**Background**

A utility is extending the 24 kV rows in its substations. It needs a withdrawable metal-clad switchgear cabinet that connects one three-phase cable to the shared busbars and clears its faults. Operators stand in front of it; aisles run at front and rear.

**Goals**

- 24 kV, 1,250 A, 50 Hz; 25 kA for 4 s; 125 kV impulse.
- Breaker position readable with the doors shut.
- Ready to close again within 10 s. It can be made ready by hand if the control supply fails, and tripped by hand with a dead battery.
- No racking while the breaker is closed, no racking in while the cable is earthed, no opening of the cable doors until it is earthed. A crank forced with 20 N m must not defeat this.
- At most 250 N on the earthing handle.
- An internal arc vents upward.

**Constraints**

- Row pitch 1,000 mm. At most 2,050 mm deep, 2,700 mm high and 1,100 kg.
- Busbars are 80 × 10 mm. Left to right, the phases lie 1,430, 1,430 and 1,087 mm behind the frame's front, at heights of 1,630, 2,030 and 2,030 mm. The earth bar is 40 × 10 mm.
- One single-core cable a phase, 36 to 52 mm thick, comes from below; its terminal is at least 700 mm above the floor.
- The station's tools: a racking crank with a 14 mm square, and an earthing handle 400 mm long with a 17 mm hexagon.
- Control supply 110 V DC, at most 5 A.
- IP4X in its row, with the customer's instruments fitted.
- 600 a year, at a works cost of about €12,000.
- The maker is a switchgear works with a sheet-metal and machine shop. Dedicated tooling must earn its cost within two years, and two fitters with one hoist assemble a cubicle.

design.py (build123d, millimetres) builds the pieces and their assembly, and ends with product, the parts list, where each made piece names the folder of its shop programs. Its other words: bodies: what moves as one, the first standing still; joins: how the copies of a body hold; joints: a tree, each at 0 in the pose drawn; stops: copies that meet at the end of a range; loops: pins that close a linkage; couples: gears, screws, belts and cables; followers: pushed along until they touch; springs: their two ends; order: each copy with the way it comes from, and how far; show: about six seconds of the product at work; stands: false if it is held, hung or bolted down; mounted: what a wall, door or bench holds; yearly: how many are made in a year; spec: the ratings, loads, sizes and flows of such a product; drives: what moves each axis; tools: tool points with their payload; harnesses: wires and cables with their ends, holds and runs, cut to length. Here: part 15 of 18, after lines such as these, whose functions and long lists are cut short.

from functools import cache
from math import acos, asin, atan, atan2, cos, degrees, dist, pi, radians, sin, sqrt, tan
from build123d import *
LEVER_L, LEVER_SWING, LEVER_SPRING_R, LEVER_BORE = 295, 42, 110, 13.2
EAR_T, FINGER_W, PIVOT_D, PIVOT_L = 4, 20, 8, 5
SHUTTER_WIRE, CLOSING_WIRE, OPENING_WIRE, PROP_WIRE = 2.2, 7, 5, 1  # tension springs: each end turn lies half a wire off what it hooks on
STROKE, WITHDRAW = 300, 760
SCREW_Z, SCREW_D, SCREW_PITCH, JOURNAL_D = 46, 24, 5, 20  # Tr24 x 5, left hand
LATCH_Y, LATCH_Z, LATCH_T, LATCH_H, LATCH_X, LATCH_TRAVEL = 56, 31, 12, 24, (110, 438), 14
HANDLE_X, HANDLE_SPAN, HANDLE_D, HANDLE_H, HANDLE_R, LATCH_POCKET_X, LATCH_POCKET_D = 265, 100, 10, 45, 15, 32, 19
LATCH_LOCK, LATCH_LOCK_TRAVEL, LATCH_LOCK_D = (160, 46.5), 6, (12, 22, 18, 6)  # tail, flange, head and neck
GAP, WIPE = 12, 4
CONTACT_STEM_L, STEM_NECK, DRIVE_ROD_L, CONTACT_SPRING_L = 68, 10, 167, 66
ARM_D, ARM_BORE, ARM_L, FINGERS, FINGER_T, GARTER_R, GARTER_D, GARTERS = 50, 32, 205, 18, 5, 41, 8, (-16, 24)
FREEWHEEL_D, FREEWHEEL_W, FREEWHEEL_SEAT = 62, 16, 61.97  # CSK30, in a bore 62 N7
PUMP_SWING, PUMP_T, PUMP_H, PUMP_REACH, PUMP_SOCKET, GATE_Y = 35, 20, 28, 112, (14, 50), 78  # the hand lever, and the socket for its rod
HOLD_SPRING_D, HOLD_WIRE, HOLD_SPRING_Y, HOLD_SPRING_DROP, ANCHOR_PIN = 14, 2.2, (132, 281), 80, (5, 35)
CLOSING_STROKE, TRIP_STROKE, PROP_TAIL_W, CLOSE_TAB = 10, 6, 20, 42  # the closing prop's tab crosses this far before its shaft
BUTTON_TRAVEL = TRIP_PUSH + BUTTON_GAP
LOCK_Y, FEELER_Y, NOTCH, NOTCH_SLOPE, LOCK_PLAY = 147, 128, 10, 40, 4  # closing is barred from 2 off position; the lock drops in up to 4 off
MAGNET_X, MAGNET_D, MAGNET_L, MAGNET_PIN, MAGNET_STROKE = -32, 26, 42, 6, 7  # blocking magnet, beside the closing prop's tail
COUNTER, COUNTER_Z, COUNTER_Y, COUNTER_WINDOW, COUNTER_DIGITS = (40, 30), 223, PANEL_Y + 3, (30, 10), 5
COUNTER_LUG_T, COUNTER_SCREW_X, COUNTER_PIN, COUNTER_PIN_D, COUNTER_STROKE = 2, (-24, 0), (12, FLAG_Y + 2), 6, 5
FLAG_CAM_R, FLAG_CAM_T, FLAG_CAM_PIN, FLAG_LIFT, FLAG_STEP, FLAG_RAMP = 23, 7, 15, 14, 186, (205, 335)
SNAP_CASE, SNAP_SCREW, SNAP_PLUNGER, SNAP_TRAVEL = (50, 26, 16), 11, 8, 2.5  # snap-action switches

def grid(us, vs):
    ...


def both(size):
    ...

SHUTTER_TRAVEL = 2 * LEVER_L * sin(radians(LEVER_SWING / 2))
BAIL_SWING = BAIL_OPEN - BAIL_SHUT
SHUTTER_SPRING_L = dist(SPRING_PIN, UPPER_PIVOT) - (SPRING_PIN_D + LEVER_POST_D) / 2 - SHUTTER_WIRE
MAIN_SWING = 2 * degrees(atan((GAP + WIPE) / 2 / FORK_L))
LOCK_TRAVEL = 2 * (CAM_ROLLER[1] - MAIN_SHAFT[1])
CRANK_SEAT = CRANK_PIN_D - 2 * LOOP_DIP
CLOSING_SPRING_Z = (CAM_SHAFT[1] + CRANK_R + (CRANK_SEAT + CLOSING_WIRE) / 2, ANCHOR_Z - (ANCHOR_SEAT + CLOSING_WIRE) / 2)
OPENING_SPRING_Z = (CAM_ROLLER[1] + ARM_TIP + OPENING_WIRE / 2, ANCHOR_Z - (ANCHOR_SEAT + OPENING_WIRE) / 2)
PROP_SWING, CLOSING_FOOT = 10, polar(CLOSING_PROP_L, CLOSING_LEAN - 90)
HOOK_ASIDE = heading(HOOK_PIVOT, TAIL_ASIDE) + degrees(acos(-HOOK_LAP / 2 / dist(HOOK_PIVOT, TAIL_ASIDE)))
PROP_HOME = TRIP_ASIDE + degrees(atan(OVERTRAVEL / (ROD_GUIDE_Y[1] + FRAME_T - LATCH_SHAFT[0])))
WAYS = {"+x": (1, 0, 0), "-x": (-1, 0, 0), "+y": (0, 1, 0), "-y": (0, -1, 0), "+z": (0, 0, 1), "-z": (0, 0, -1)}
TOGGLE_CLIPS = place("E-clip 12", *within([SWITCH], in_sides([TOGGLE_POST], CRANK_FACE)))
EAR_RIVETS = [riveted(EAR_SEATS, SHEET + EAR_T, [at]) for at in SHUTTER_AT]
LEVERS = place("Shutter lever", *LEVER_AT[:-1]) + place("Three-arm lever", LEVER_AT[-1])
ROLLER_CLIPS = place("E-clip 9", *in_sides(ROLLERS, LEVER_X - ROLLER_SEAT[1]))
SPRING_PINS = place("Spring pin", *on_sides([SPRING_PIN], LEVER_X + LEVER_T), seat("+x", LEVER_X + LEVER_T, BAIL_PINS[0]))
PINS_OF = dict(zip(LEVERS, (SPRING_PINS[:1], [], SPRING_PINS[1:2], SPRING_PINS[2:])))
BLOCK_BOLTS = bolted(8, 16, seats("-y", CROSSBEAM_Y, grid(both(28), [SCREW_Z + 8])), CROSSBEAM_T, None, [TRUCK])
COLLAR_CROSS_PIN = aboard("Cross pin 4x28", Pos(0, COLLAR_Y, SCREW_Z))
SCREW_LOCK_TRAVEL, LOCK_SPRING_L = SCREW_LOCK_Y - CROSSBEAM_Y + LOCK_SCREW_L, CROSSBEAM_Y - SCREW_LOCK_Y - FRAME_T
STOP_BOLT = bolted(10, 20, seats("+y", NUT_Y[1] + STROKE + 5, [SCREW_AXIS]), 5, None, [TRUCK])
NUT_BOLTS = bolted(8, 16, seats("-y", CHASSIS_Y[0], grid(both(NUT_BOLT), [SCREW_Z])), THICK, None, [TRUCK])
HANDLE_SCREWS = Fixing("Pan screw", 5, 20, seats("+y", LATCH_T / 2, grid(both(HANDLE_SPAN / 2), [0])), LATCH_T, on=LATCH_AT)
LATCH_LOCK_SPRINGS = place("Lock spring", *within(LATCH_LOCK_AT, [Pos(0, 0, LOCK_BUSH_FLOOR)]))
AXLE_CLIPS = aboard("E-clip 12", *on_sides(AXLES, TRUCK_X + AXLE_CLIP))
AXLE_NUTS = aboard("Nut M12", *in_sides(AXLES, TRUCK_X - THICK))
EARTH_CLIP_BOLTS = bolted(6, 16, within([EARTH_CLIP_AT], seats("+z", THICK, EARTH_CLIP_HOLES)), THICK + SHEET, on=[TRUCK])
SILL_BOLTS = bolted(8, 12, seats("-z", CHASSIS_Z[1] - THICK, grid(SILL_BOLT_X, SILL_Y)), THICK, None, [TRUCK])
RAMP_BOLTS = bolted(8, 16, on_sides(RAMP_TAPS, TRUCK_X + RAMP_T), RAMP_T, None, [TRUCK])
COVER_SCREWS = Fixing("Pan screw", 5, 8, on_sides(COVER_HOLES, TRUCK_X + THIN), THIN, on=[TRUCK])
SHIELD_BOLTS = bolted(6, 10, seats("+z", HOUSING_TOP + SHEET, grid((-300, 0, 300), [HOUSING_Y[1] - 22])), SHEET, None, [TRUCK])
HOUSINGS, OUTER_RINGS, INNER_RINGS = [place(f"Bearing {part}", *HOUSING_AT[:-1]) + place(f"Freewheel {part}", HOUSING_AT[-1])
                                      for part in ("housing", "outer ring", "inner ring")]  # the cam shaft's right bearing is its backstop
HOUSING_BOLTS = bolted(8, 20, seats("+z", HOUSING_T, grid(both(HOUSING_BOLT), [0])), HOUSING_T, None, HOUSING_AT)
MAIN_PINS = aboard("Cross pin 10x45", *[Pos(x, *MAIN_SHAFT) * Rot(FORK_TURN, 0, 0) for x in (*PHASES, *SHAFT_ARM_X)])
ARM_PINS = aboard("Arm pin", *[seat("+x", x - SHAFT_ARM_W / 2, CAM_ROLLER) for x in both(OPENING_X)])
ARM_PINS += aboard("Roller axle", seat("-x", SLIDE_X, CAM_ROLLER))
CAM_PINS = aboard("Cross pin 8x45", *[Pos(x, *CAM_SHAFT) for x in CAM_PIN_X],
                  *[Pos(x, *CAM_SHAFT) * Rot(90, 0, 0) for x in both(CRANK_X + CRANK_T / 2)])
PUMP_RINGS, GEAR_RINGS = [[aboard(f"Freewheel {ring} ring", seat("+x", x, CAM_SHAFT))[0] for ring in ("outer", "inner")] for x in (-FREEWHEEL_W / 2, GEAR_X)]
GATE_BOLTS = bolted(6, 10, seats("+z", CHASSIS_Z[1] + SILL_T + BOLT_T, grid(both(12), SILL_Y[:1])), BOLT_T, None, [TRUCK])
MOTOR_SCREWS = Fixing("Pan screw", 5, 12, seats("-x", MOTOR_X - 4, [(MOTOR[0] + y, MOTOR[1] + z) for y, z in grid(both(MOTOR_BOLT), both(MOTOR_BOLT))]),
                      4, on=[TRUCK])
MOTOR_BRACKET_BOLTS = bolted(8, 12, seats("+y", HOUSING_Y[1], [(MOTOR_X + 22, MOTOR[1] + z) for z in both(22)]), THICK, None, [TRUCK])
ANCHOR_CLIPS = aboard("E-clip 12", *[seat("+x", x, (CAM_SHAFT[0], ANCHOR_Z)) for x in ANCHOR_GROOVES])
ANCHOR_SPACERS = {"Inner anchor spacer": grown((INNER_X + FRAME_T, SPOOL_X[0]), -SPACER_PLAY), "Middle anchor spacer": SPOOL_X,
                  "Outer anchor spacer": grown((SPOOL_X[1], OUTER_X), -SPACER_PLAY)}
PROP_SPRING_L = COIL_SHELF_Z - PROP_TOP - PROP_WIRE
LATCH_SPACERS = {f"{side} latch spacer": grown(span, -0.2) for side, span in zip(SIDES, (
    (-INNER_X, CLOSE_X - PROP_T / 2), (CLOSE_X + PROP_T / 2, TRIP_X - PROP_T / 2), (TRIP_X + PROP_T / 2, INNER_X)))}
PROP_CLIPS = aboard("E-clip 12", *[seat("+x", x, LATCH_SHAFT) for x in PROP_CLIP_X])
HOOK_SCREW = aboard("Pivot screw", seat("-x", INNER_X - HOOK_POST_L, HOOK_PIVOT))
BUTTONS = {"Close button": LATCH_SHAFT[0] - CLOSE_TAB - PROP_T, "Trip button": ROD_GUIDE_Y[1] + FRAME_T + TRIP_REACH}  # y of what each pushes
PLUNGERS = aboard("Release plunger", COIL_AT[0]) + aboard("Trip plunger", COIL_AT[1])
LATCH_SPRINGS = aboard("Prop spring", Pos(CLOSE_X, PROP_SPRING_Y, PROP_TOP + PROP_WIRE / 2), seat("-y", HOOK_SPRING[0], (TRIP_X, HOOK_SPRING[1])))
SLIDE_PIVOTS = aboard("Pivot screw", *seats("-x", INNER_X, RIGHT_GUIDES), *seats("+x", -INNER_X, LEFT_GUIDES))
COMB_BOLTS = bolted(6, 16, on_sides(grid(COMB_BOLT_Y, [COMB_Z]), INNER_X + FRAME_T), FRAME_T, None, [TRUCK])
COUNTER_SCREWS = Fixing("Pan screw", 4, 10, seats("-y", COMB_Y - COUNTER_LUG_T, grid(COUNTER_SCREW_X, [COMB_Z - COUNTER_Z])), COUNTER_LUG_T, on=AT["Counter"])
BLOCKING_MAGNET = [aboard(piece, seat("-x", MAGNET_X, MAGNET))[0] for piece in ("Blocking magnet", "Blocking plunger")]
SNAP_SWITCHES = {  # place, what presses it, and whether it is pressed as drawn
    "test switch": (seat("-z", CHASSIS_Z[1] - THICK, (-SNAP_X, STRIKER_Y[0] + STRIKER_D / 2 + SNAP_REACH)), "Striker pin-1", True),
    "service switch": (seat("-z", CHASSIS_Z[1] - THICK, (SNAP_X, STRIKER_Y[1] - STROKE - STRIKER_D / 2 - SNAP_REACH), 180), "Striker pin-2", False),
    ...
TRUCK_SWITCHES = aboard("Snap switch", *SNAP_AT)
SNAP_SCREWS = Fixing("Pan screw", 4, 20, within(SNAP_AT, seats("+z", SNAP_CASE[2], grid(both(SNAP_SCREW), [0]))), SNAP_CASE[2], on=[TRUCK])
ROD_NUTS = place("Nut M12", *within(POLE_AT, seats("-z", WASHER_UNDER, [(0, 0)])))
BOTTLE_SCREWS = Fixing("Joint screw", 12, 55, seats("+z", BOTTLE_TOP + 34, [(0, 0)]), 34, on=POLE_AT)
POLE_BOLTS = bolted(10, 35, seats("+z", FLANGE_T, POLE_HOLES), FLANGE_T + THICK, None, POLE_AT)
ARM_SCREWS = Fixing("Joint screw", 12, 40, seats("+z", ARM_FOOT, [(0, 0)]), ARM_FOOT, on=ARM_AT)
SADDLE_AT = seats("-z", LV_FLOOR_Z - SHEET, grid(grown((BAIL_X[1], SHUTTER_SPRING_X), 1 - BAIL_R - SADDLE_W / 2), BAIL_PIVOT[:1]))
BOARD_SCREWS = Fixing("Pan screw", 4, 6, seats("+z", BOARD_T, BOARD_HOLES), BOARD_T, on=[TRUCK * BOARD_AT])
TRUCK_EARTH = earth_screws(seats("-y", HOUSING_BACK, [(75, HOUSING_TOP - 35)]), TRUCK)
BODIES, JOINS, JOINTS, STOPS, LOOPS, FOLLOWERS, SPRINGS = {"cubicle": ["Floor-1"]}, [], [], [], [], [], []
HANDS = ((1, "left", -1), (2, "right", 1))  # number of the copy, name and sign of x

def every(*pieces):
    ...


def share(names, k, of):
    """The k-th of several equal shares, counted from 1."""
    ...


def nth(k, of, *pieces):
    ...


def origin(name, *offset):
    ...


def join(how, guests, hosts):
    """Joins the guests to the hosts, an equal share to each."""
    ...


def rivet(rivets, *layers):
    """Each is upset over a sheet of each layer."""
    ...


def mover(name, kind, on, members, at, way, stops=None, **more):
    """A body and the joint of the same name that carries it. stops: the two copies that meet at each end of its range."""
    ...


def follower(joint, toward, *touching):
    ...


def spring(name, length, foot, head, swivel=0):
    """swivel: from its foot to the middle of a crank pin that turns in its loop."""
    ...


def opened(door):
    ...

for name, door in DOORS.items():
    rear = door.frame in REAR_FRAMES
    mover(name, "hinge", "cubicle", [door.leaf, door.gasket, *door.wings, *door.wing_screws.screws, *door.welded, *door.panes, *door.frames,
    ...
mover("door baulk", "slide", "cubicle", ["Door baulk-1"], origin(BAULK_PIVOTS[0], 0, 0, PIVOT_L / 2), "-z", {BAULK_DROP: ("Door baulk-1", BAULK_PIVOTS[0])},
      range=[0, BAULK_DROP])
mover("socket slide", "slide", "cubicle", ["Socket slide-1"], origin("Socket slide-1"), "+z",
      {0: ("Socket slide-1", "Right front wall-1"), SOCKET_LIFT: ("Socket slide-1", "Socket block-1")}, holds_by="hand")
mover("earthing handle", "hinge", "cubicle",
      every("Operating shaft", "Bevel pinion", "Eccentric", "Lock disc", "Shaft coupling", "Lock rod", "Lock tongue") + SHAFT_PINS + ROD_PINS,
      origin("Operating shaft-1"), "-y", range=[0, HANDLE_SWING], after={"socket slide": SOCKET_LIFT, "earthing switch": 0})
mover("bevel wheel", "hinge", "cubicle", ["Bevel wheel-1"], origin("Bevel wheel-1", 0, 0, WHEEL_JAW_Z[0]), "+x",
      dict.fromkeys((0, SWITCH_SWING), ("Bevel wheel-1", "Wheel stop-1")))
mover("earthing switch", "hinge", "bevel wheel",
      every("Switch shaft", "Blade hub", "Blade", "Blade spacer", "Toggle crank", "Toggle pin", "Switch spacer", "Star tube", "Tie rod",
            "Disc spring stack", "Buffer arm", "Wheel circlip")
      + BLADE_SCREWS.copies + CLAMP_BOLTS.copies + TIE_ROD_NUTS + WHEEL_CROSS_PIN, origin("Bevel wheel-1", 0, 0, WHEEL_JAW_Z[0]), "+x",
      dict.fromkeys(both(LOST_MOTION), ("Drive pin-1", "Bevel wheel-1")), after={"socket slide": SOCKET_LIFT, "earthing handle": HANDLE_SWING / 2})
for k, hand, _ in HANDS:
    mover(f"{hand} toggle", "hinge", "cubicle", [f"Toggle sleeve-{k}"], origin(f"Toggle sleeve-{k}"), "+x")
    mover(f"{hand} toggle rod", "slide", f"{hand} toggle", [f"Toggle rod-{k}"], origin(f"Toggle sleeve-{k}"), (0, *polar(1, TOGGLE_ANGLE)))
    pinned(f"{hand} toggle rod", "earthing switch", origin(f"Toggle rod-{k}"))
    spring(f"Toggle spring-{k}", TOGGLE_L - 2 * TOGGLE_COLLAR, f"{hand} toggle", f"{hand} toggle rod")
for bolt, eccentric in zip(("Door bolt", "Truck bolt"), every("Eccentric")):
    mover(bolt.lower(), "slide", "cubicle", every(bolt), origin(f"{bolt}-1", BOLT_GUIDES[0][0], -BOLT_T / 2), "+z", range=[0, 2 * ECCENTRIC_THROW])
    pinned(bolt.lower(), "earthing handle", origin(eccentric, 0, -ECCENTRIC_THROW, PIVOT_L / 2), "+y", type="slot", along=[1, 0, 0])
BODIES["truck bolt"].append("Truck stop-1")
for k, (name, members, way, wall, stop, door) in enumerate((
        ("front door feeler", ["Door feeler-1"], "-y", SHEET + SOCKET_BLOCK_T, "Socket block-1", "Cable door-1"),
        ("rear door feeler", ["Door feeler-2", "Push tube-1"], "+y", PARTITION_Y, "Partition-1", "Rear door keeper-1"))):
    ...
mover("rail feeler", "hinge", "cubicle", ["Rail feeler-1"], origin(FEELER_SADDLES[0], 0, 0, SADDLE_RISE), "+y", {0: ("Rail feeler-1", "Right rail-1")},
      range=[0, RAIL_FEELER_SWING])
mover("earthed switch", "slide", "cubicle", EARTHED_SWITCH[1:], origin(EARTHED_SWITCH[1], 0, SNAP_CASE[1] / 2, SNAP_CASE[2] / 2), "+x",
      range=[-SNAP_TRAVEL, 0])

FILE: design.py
# ---------------------------------------------------------------- truck
UNLATCHED = {**opened("breaker door"), "left latch": LATCH_TRAVEL, "right latch": LATCH_TRAVEL}
FRAME_PARTS = every("Inner cheek", "Outer cheek", "Coil shelf", "Damper lug", "Pole seat")
CHEEK_FITTINGS = every("Hook post", "Rod guide")
mover("racking beam", "slide", "cubicle", every("Racking beam", "Screw block", "Feeler bar", "Lock bar", "Striker pin", "Lock screw", "Lock bush")
      + every("Latch guide", "Screw bush") + BLOCK_BOLTS.screws, origin("Lead screw-1"), "-y", range=[0, WITHDRAW], comes_out=True, after=UNLATCHED)
mover("racking crank", "hinge", "racking beam", every("Lead screw", "Screw collar", "Stop washer") + COLLAR_CROSS_PIN + STOP_BOLT.screws,
      origin("Lead screw-1"), "+y", range=[0, 360 * STROKE / SCREW_PITCH])
mover("truck", "slide", "racking beam",
      every("Chassis", "Lead nut", "Wheel axle", "Breaker shell", "Breaker sill", "Breaker cover", "Breaker shield", "Ramp", "Motor bracket",
            "Charging motor", "Lever gate", "Spring anchor", "Damper", "Latch shaft", "Earth clip",
            "Release coil", "Pole", "Upper terminal", "Lower terminal", "Contact band", "Interrupter bottle", "Contact arm", "Arm sleeve",
            "Tulip cage", "Tulip finger", "Garter spring", "Control board", "Board spacer", "Conduit elbow", "Anchor pin", *LATCH_SPACERS,
            "Feeler guide", "Magnet lug", "Blocking magnet", "Housing dowel", "Stem sleeve", "Spout seal", *ANCHOR_SPACERS,
            "Operating panel", "Button body", "Button nut", "Counter")
      + TRUCK_SWITCHES + CHEEK_FITTINGS + HOOK_SCREW + AXLE_CLIPS
      + FRAME_PARTS + HOUSINGS + OUTER_RINGS + AXLE_NUTS + ANCHOR_CLIPS + PROP_CLIPS + SLIDE_PIVOTS + every("Grommet 16x3", "Grommet 16x5")
      + [name for fixing in (NUT_BOLTS, SILL_BOLTS, RAMP_BOLTS, COVER_SCREWS, SHIELD_BOLTS, HOUSING_BOLTS, MOTOR_SCREWS, MOTOR_BRACKET_BOLTS,
                             BOTTLE_SCREWS, POLE_BOLTS, ARM_SCREWS, SNAP_SCREWS, BOARD_SCREWS, TRUCK_EARTH, GATE_BOLTS, EARTH_CLIP_BOLTS, COMB_BOLTS,
                             COUNTER_SCREWS)
         for name in fixing.copies],
      origin("Lead screw-1"), "+y", {0: ("Lead nut-1", "Lead screw-1"), STROKE: ("Lead nut-1", "Stop washer-1")})
join("weld", FRAME_PARTS, ["Breaker shell-1"])
join("weld", CHEEK_FITTINGS, ["Inner cheek-2"])
join("weld", every("Magnet lug", "Operating panel"), every("Coil shelf", "Breaker cover"))
join("press", every("Anchor pin"), ["Inner cheek-2"])
join("weld", every("Lock bush", "Latch guide", "Feeler bar", "Lock bar"), ["Racking beam-1"])
join("weld", every("Breaker sill") * 2, every("Outer cheek"))
join("press", COLLAR_CROSS_PIN + ["Screw bush-1"], every("Screw collar", "Screw block"))
mover("screw lock", "slide", "racking beam", ["Screw lock-1"], origin("Lock screw-2", 0, 0, LOCK_SPRING_L), "-y",
      {SCREW_LOCK_TRAVEL: ("Screw lock-1", "Lock screw-2")}, range=[0, SCREW_LOCK_TRAVEL])
follower("screw lock", 1, "Screw lock-1", "Door stud-1")
for k, hand, side in HANDS:
    mover(f"{hand} latch", "slide", "racking beam", nth(k, 2, "Beam latch", "Latch handle") + share(HANDLE_SCREWS.screws, k, 2),
          origin(f"Beam latch-{k}"), (-side, 0, 0), dict.fromkeys((0, LATCH_TRAVEL), (f"Latch handle-{k}", "Racking beam-1")))
    spring(f"Latch spring-{k}", LATCH_X[0] - LATCH_POCKET_X, "racking beam", f"{hand} latch")
    spring(f"Lock spring-{k}", LOCK_SPRING_L, "racking beam", "screw lock")
    mover(f"{hand} latch lock", "slide", "racking beam", [f"Latch lock-{k}"], origin(f"Latch lock-{k}"), "+y",
          {LATCH_LOCK_TRAVEL: (f"Latch lock-{k}", f"Beam latch-{k}")}, range=[0, LATCH_LOCK_TRAVEL])
    follower(f"{hand} latch lock", 1, f"Latch lock-{k}", "Chassis-1")
    spring(LATCH_LOCK_SPRINGS[k - 1], LOCK_SPRING_L, "racking beam", f"{hand} latch lock")
for k, wheel in enumerate(every("Wheel"), 1):
    mover(f"wheel {k}", "hinge", "truck", [wheel, f"Wheel bush-{k}"], origin(wheel), "+x")
join("press", every("Wheel bush"), every("Wheel"))

# ---------------------------------------------------------------- shutters
EARS = ("Left shutter ear", "Right shutter ear")
join("press", every("Ear pin"), every(*EARS))
rivet(EAR_RIVETS[0].screws + EAR_RIVETS[1].screws[::-1], every("Shutter"), nth(1, 2, *EARS) + nth(2, 2, *EARS))
join("weld", every("Lever post", "Roller pin"), every("Lever base") + LEVERS)
join("press", every("Stop pin"), every("Shutter guide"))
for k, (hand, level) in enumerate(grid(("left", "right"), ("lower", "upper")), 1):
    name, members = f"{hand} {level} lever", [LEVERS[k - 1], f"Roller pin-{k}", ROLLER_CLIPS[k - 1], *PINS_OF[LEVERS[k - 1]]]
    join("weld", PINS_OF[members[0]], members[:1])
    mover(name, "hinge", "cubicle", members, origin(members[0]), "-x" if level == "lower" else "+x", range=[0, LEVER_SWING])
    mover(f"{hand} {level} roller", "hinge", name, [f"Shutter roller-{k}"], origin(f"Shutter roller-{k}"), "+x")
    follower(name, -1, f"Shutter roller-{k}", f"Ramp-{k}")
for k, hand, _ in HANDS:
    spring(f"Shutter spring-{k}", SHUTTER_SPRING_L, f"{hand} lower lever", "cubicle")
for k, (level, way) in enumerate((("lower", "-z"), ("upper", "+z")), 1):
    pins = nth(k, 4, "Ear pin") + nth(k + 2, 4, "Ear pin")
    mover(f"{level} shutter", "slide", "cubicle", nth(k, 2, "Shutter", *EARS) + EAR_RIVETS[k - 1].screws + pins, origin(f"Shutter-{k}"), way,
          range=[0, SHUTTER_TRAVEL])
    follower(f"{level} shutter", -WAYS[way][2], pins[-1], LEVERS[k + 1])
mover("plug latch", "hinge", "cubicle", ["Plug latch-1"], origin("Plug latch-1", SADDLE_AT[0].position.X), "-x", range=[0, BAIL_SWING])
follower("plug latch", 1, "Plug latch-1", SPRING_PINS[-1])

# ---------------------------------------------------------------- spring drive and poles
join("press", OUTER_RINGS, HOUSINGS)
for hosts in (HOUSINGS, every("Inner cheek", "Outer cheek", "Inner cheek")):
    join("press", every("Housing dowel"), hosts)
join("press", INNER_RINGS[:4] + MAIN_PINS, ["Main shaft-1"])
join("press", MAIN_PINS, every("Pole fork", "Shaft arm"))
ON_CAM_SHAFT = INNER_RINGS[4:] + CAM_PINS + [GEAR_RINGS[1], PUMP_RINGS[1]]
join("press", ON_CAM_SHAFT, ["Cam shaft-1"])
join("press", PUMP_RINGS[:1], ["Charging lever-1"])
join("press", GEAR_RINGS[:1] + every("Charging motor shaft", "Contact band") + ARM_PINS,
     every("Charging gear", "Charging pinion", "Lower terminal", "Shaft arm", "Cam arm"))
join("weld", ["Cam arm-1"], ["Main shaft-1"])
for piece in ("Contact stem", "Rod foot"):
    join("overmould", every(piece), every("Drive rod"))
join("glue", every("Arm sleeve"), every("Contact arm"))
for piece in ("Arm sleeve", "Pole"):
    join("press", every("Spout seal"), every(piece))
for piece in ("Interrupter bottle", "Lower terminal"):
    join("glue", every("Stem sleeve"), every(piece))
join("press", every("Tulip cage"), every("Contact arm"))
for k in range(len(GARTERS)):  # each ring of coiled wire runs round its tulip's fingers and binds them
    join("tie", every("Tulip finger"), every("Garter spring")[k::len(GARTERS)])
for clips, shaft in ((TOGGLE_CLIPS, "Toggle post"), (ROLLER_CLIPS, "Roller pin"), (ANCHOR_CLIPS, "Spring anchor"), (PROP_CLIPS, "Latch shaft"),
                     (AXLE_CLIPS, "Wheel axle")):
    join("snap", clips, every(shaft))
for piece in ("Interrupter bottle", "Upper terminal", "Lower terminal", "Stem sleeve"):
    join("overmould", every(piece), every("Pole"))
for coil, plunger, stroke in zip(("closing coil", "trip coil"), PLUNGERS, (CLOSING_STROKE, TRIP_STROKE)):
    mover(coil, "slide", "truck", [plunger], origin(plunger), "-z", range=[0, stroke])
mover("closing prop", "hinge", "truck", every("Closing prop", "Closing roller"), origin("Closing prop-1"), "-x", range=[0, PROP_SWING])
follower("closing prop", -1, "Closing prop-1", PLUNGERS[0], "Close button-1")
mover("blocking magnet", "slide", "truck", BLOCKING_MAGNET[1:], origin(BLOCKING_MAGNET[1]), "+x", range=[0, MAGNET_STROKE])
RELEASED = {"closing coil": CLOSING_STROKE}
mover("charging gear", "hinge", "truck", ["Charging gear-1", GEAR_RINGS[0]], origin(GEAR_RINGS[0], 0, 0, FREEWHEEL_W / 2), "-x", range=[0, 360], after=RELEASED)
# The freewheel's sprags take the cam shaft along with the gear. Its own joint is the overrun: under the hand lever, and under the closing springs,
# it runs ahead while gear and motor stand.
mover("cam shaft", "hinge", "charging gear", every("Cam shaft", "Cam", "Flag cam", "Catch arm", "Spring crank", "Crank pin") + ON_CAM_SHAFT,
      origin(GEAR_RINGS[0], 0, 0, FREEWHEEL_W / 2), "-x", range=[0, 360], after=RELEASED, holds_by=GEAR_RINGS)
mover("charging lever", "hinge", "truck", ["Charging lever-1", PUMP_RINGS[0]], origin("Charging lever-1"), "-x",
      dict.fromkeys((0, PUMP_SWING), ("Charging lever-1", "Lever gate-1")), holds_by="hand")
mover("charging pinion", "hinge", "truck", every("Charging pinion", "Charging motor shaft"), origin("Charging pinion-1"), "+x")
mover("main shaft", "hinge", "truck", every("Main shaft", "Pole fork", "Shaft arm", "Cam arm", "Trip roller") + ARM_PINS + MAIN_PINS + INNER_RINGS[:4],
      origin("Main shaft-1"), "+x", {0: ("Shaft arm-2", "Damper-2")}, range=[0, MAIN_SWING])
mover("cam roller", "hinge", "main shaft", ["Cam roller-1"], origin("Cam roller-1"), "+x")
follower("main shaft", -1, "Cam roller-1", "Cam-1")
mover("trip prop", "hinge", "truck", ["Trip prop-1"], origin("Trip prop-1"), "-x", {-PROP_HOME: ("Trip prop-1", "Rod guide-2")}, range=[-PROP_HOME, 0.5])
follower("trip prop", -1, "Trip prop-1", "Trip roller-1")
for button, body in zip(BUTTONS, every("Button body")):
    mover(button.lower(), "slide", "truck", every(button), origin(body), "+y", {BUTTON_TRAVEL: (f"{button}-1", body)}, range=[0, BUTTON_TRAVEL], holds_by="hand")
mover("trip hook", "hinge", "truck", ["Trip hook-1"], origin("Trip hook-1"), "+x", range=list(both(HOOK_ASIDE)))
follower("trip hook", -1, "Trip hook-1", "Trip prop-1", PLUNGERS[1], "Trip button-1")
spring("Hold spring-1", HOLD_SPRING_Y[1] - HOLD_SPRING_Y[0], "trip prop", "truck")
for name, latch in zip(LATCH_SPRINGS, ("closing prop", "trip hook")):
    spring(name, PROP_SPRING_L, latch, "truck")
for k, _, _ in HANDS:
    spring(f"Closing spring-{k}", CLOSING_SPRING_Z[1] - CLOSING_SPRING_Z[0], "cam shaft", "truck", (CRANK_SEAT + CLOSING_WIRE) / 2)
    spring(f"Opening spring-{k}", OPENING_SPRING_Z[1] - OPENING_SPRING_Z[0], "main shaft", "truck")
for k in (1, 2, 3):
    contact, collar = f"moving contact {k}", f"spring collar {k}"
    mover(collar, "slide", "truck", [f"Spring collar-{k}"], origin(f"Spring collar-{k}"), "+z", range=[0, GAP + WIPE])
    mover(contact, "slide", "truck", nth(k, 3, "Interrupter stem", "Contact stem", "Drive rod", "Rod foot", "Rod washer") + [ROD_NUTS[k - 1]],
          origin(f"Contact stem-{k}"), "+z", {GAP: (f"Interrupter stem-{k}", f"Interrupter bottle-{k}")}, range=[0, GAP])
    follower(collar, -1, f"Spring collar-{k}", f"Pole fork-{k}")
    follower(contact, 1, f"Rod washer-{k}", f"Spring collar-{k}")
    spring(f"Contact spring-{k}", CONTACT_SPRING_L, collar, contact)

# ---------------------------------------------------------------- flags, racking interlocks and their switches
join("press", every("Striker pin"), every("Feeler bar", "Lock bar"))
for piece, pivot, way, travel, rides_on in (("Position slide", 0, "-z", LOCK_TRAVEL, "Roller axle-1"), ("Feeler", 2, "+z", NOTCH, "Feeler bar-1"),
                                            ("Spring flag", 4, "-z", FLAG_LIFT, "Flag cam-1")):
    mover(piece.lower(), "slide", "truck", every(piece), origin(SLIDE_PIVOTS[pivot], 0, 0, PIVOT_L / 2), way, range=[0, travel])
    follower(piece.lower(), -WAYS[way][2], f"{piece}-1", rides_on)
BODIES["position slide"].append("Slide jaw-1")
join("weld", ["Slide jaw-1"], ["Position slide-1"])
mover("counter", "slide", "truck", ["Counter plunger-1"], origin("Counter-1", *COUNTER_PIN, COUNTER[1] / 2), "+z", range=[-COUNTER_STROKE - 0.5, 0])
follower("counter", 1, "Counter plunger-1", "Position slide-1")
for plunger, (name, (at, striker, pressed)) in zip(every("Snap switch plunger"), SNAP_SWITCHES.items()):
    mover(name, "slide", "truck", [plunger], origin(plunger, 0, SNAP_CASE[1] / 2, SNAP_CASE[2] / 2), tuple(Plane(at).y_dir),
          range=[0, SNAP_TRAVEL] if pressed else [-SNAP_TRAVEL, 0])
    follower(name, 1, plunger, striker)


# ================================================================ order of assembly
def put(names, way, travel):
    return [{"put": names, "from": list(WAYS.get(way, way)), "travel": travel}] if names else []


def in_turn(names, way, travel):
    return [step for name in names for step in put([name], way, travel)]
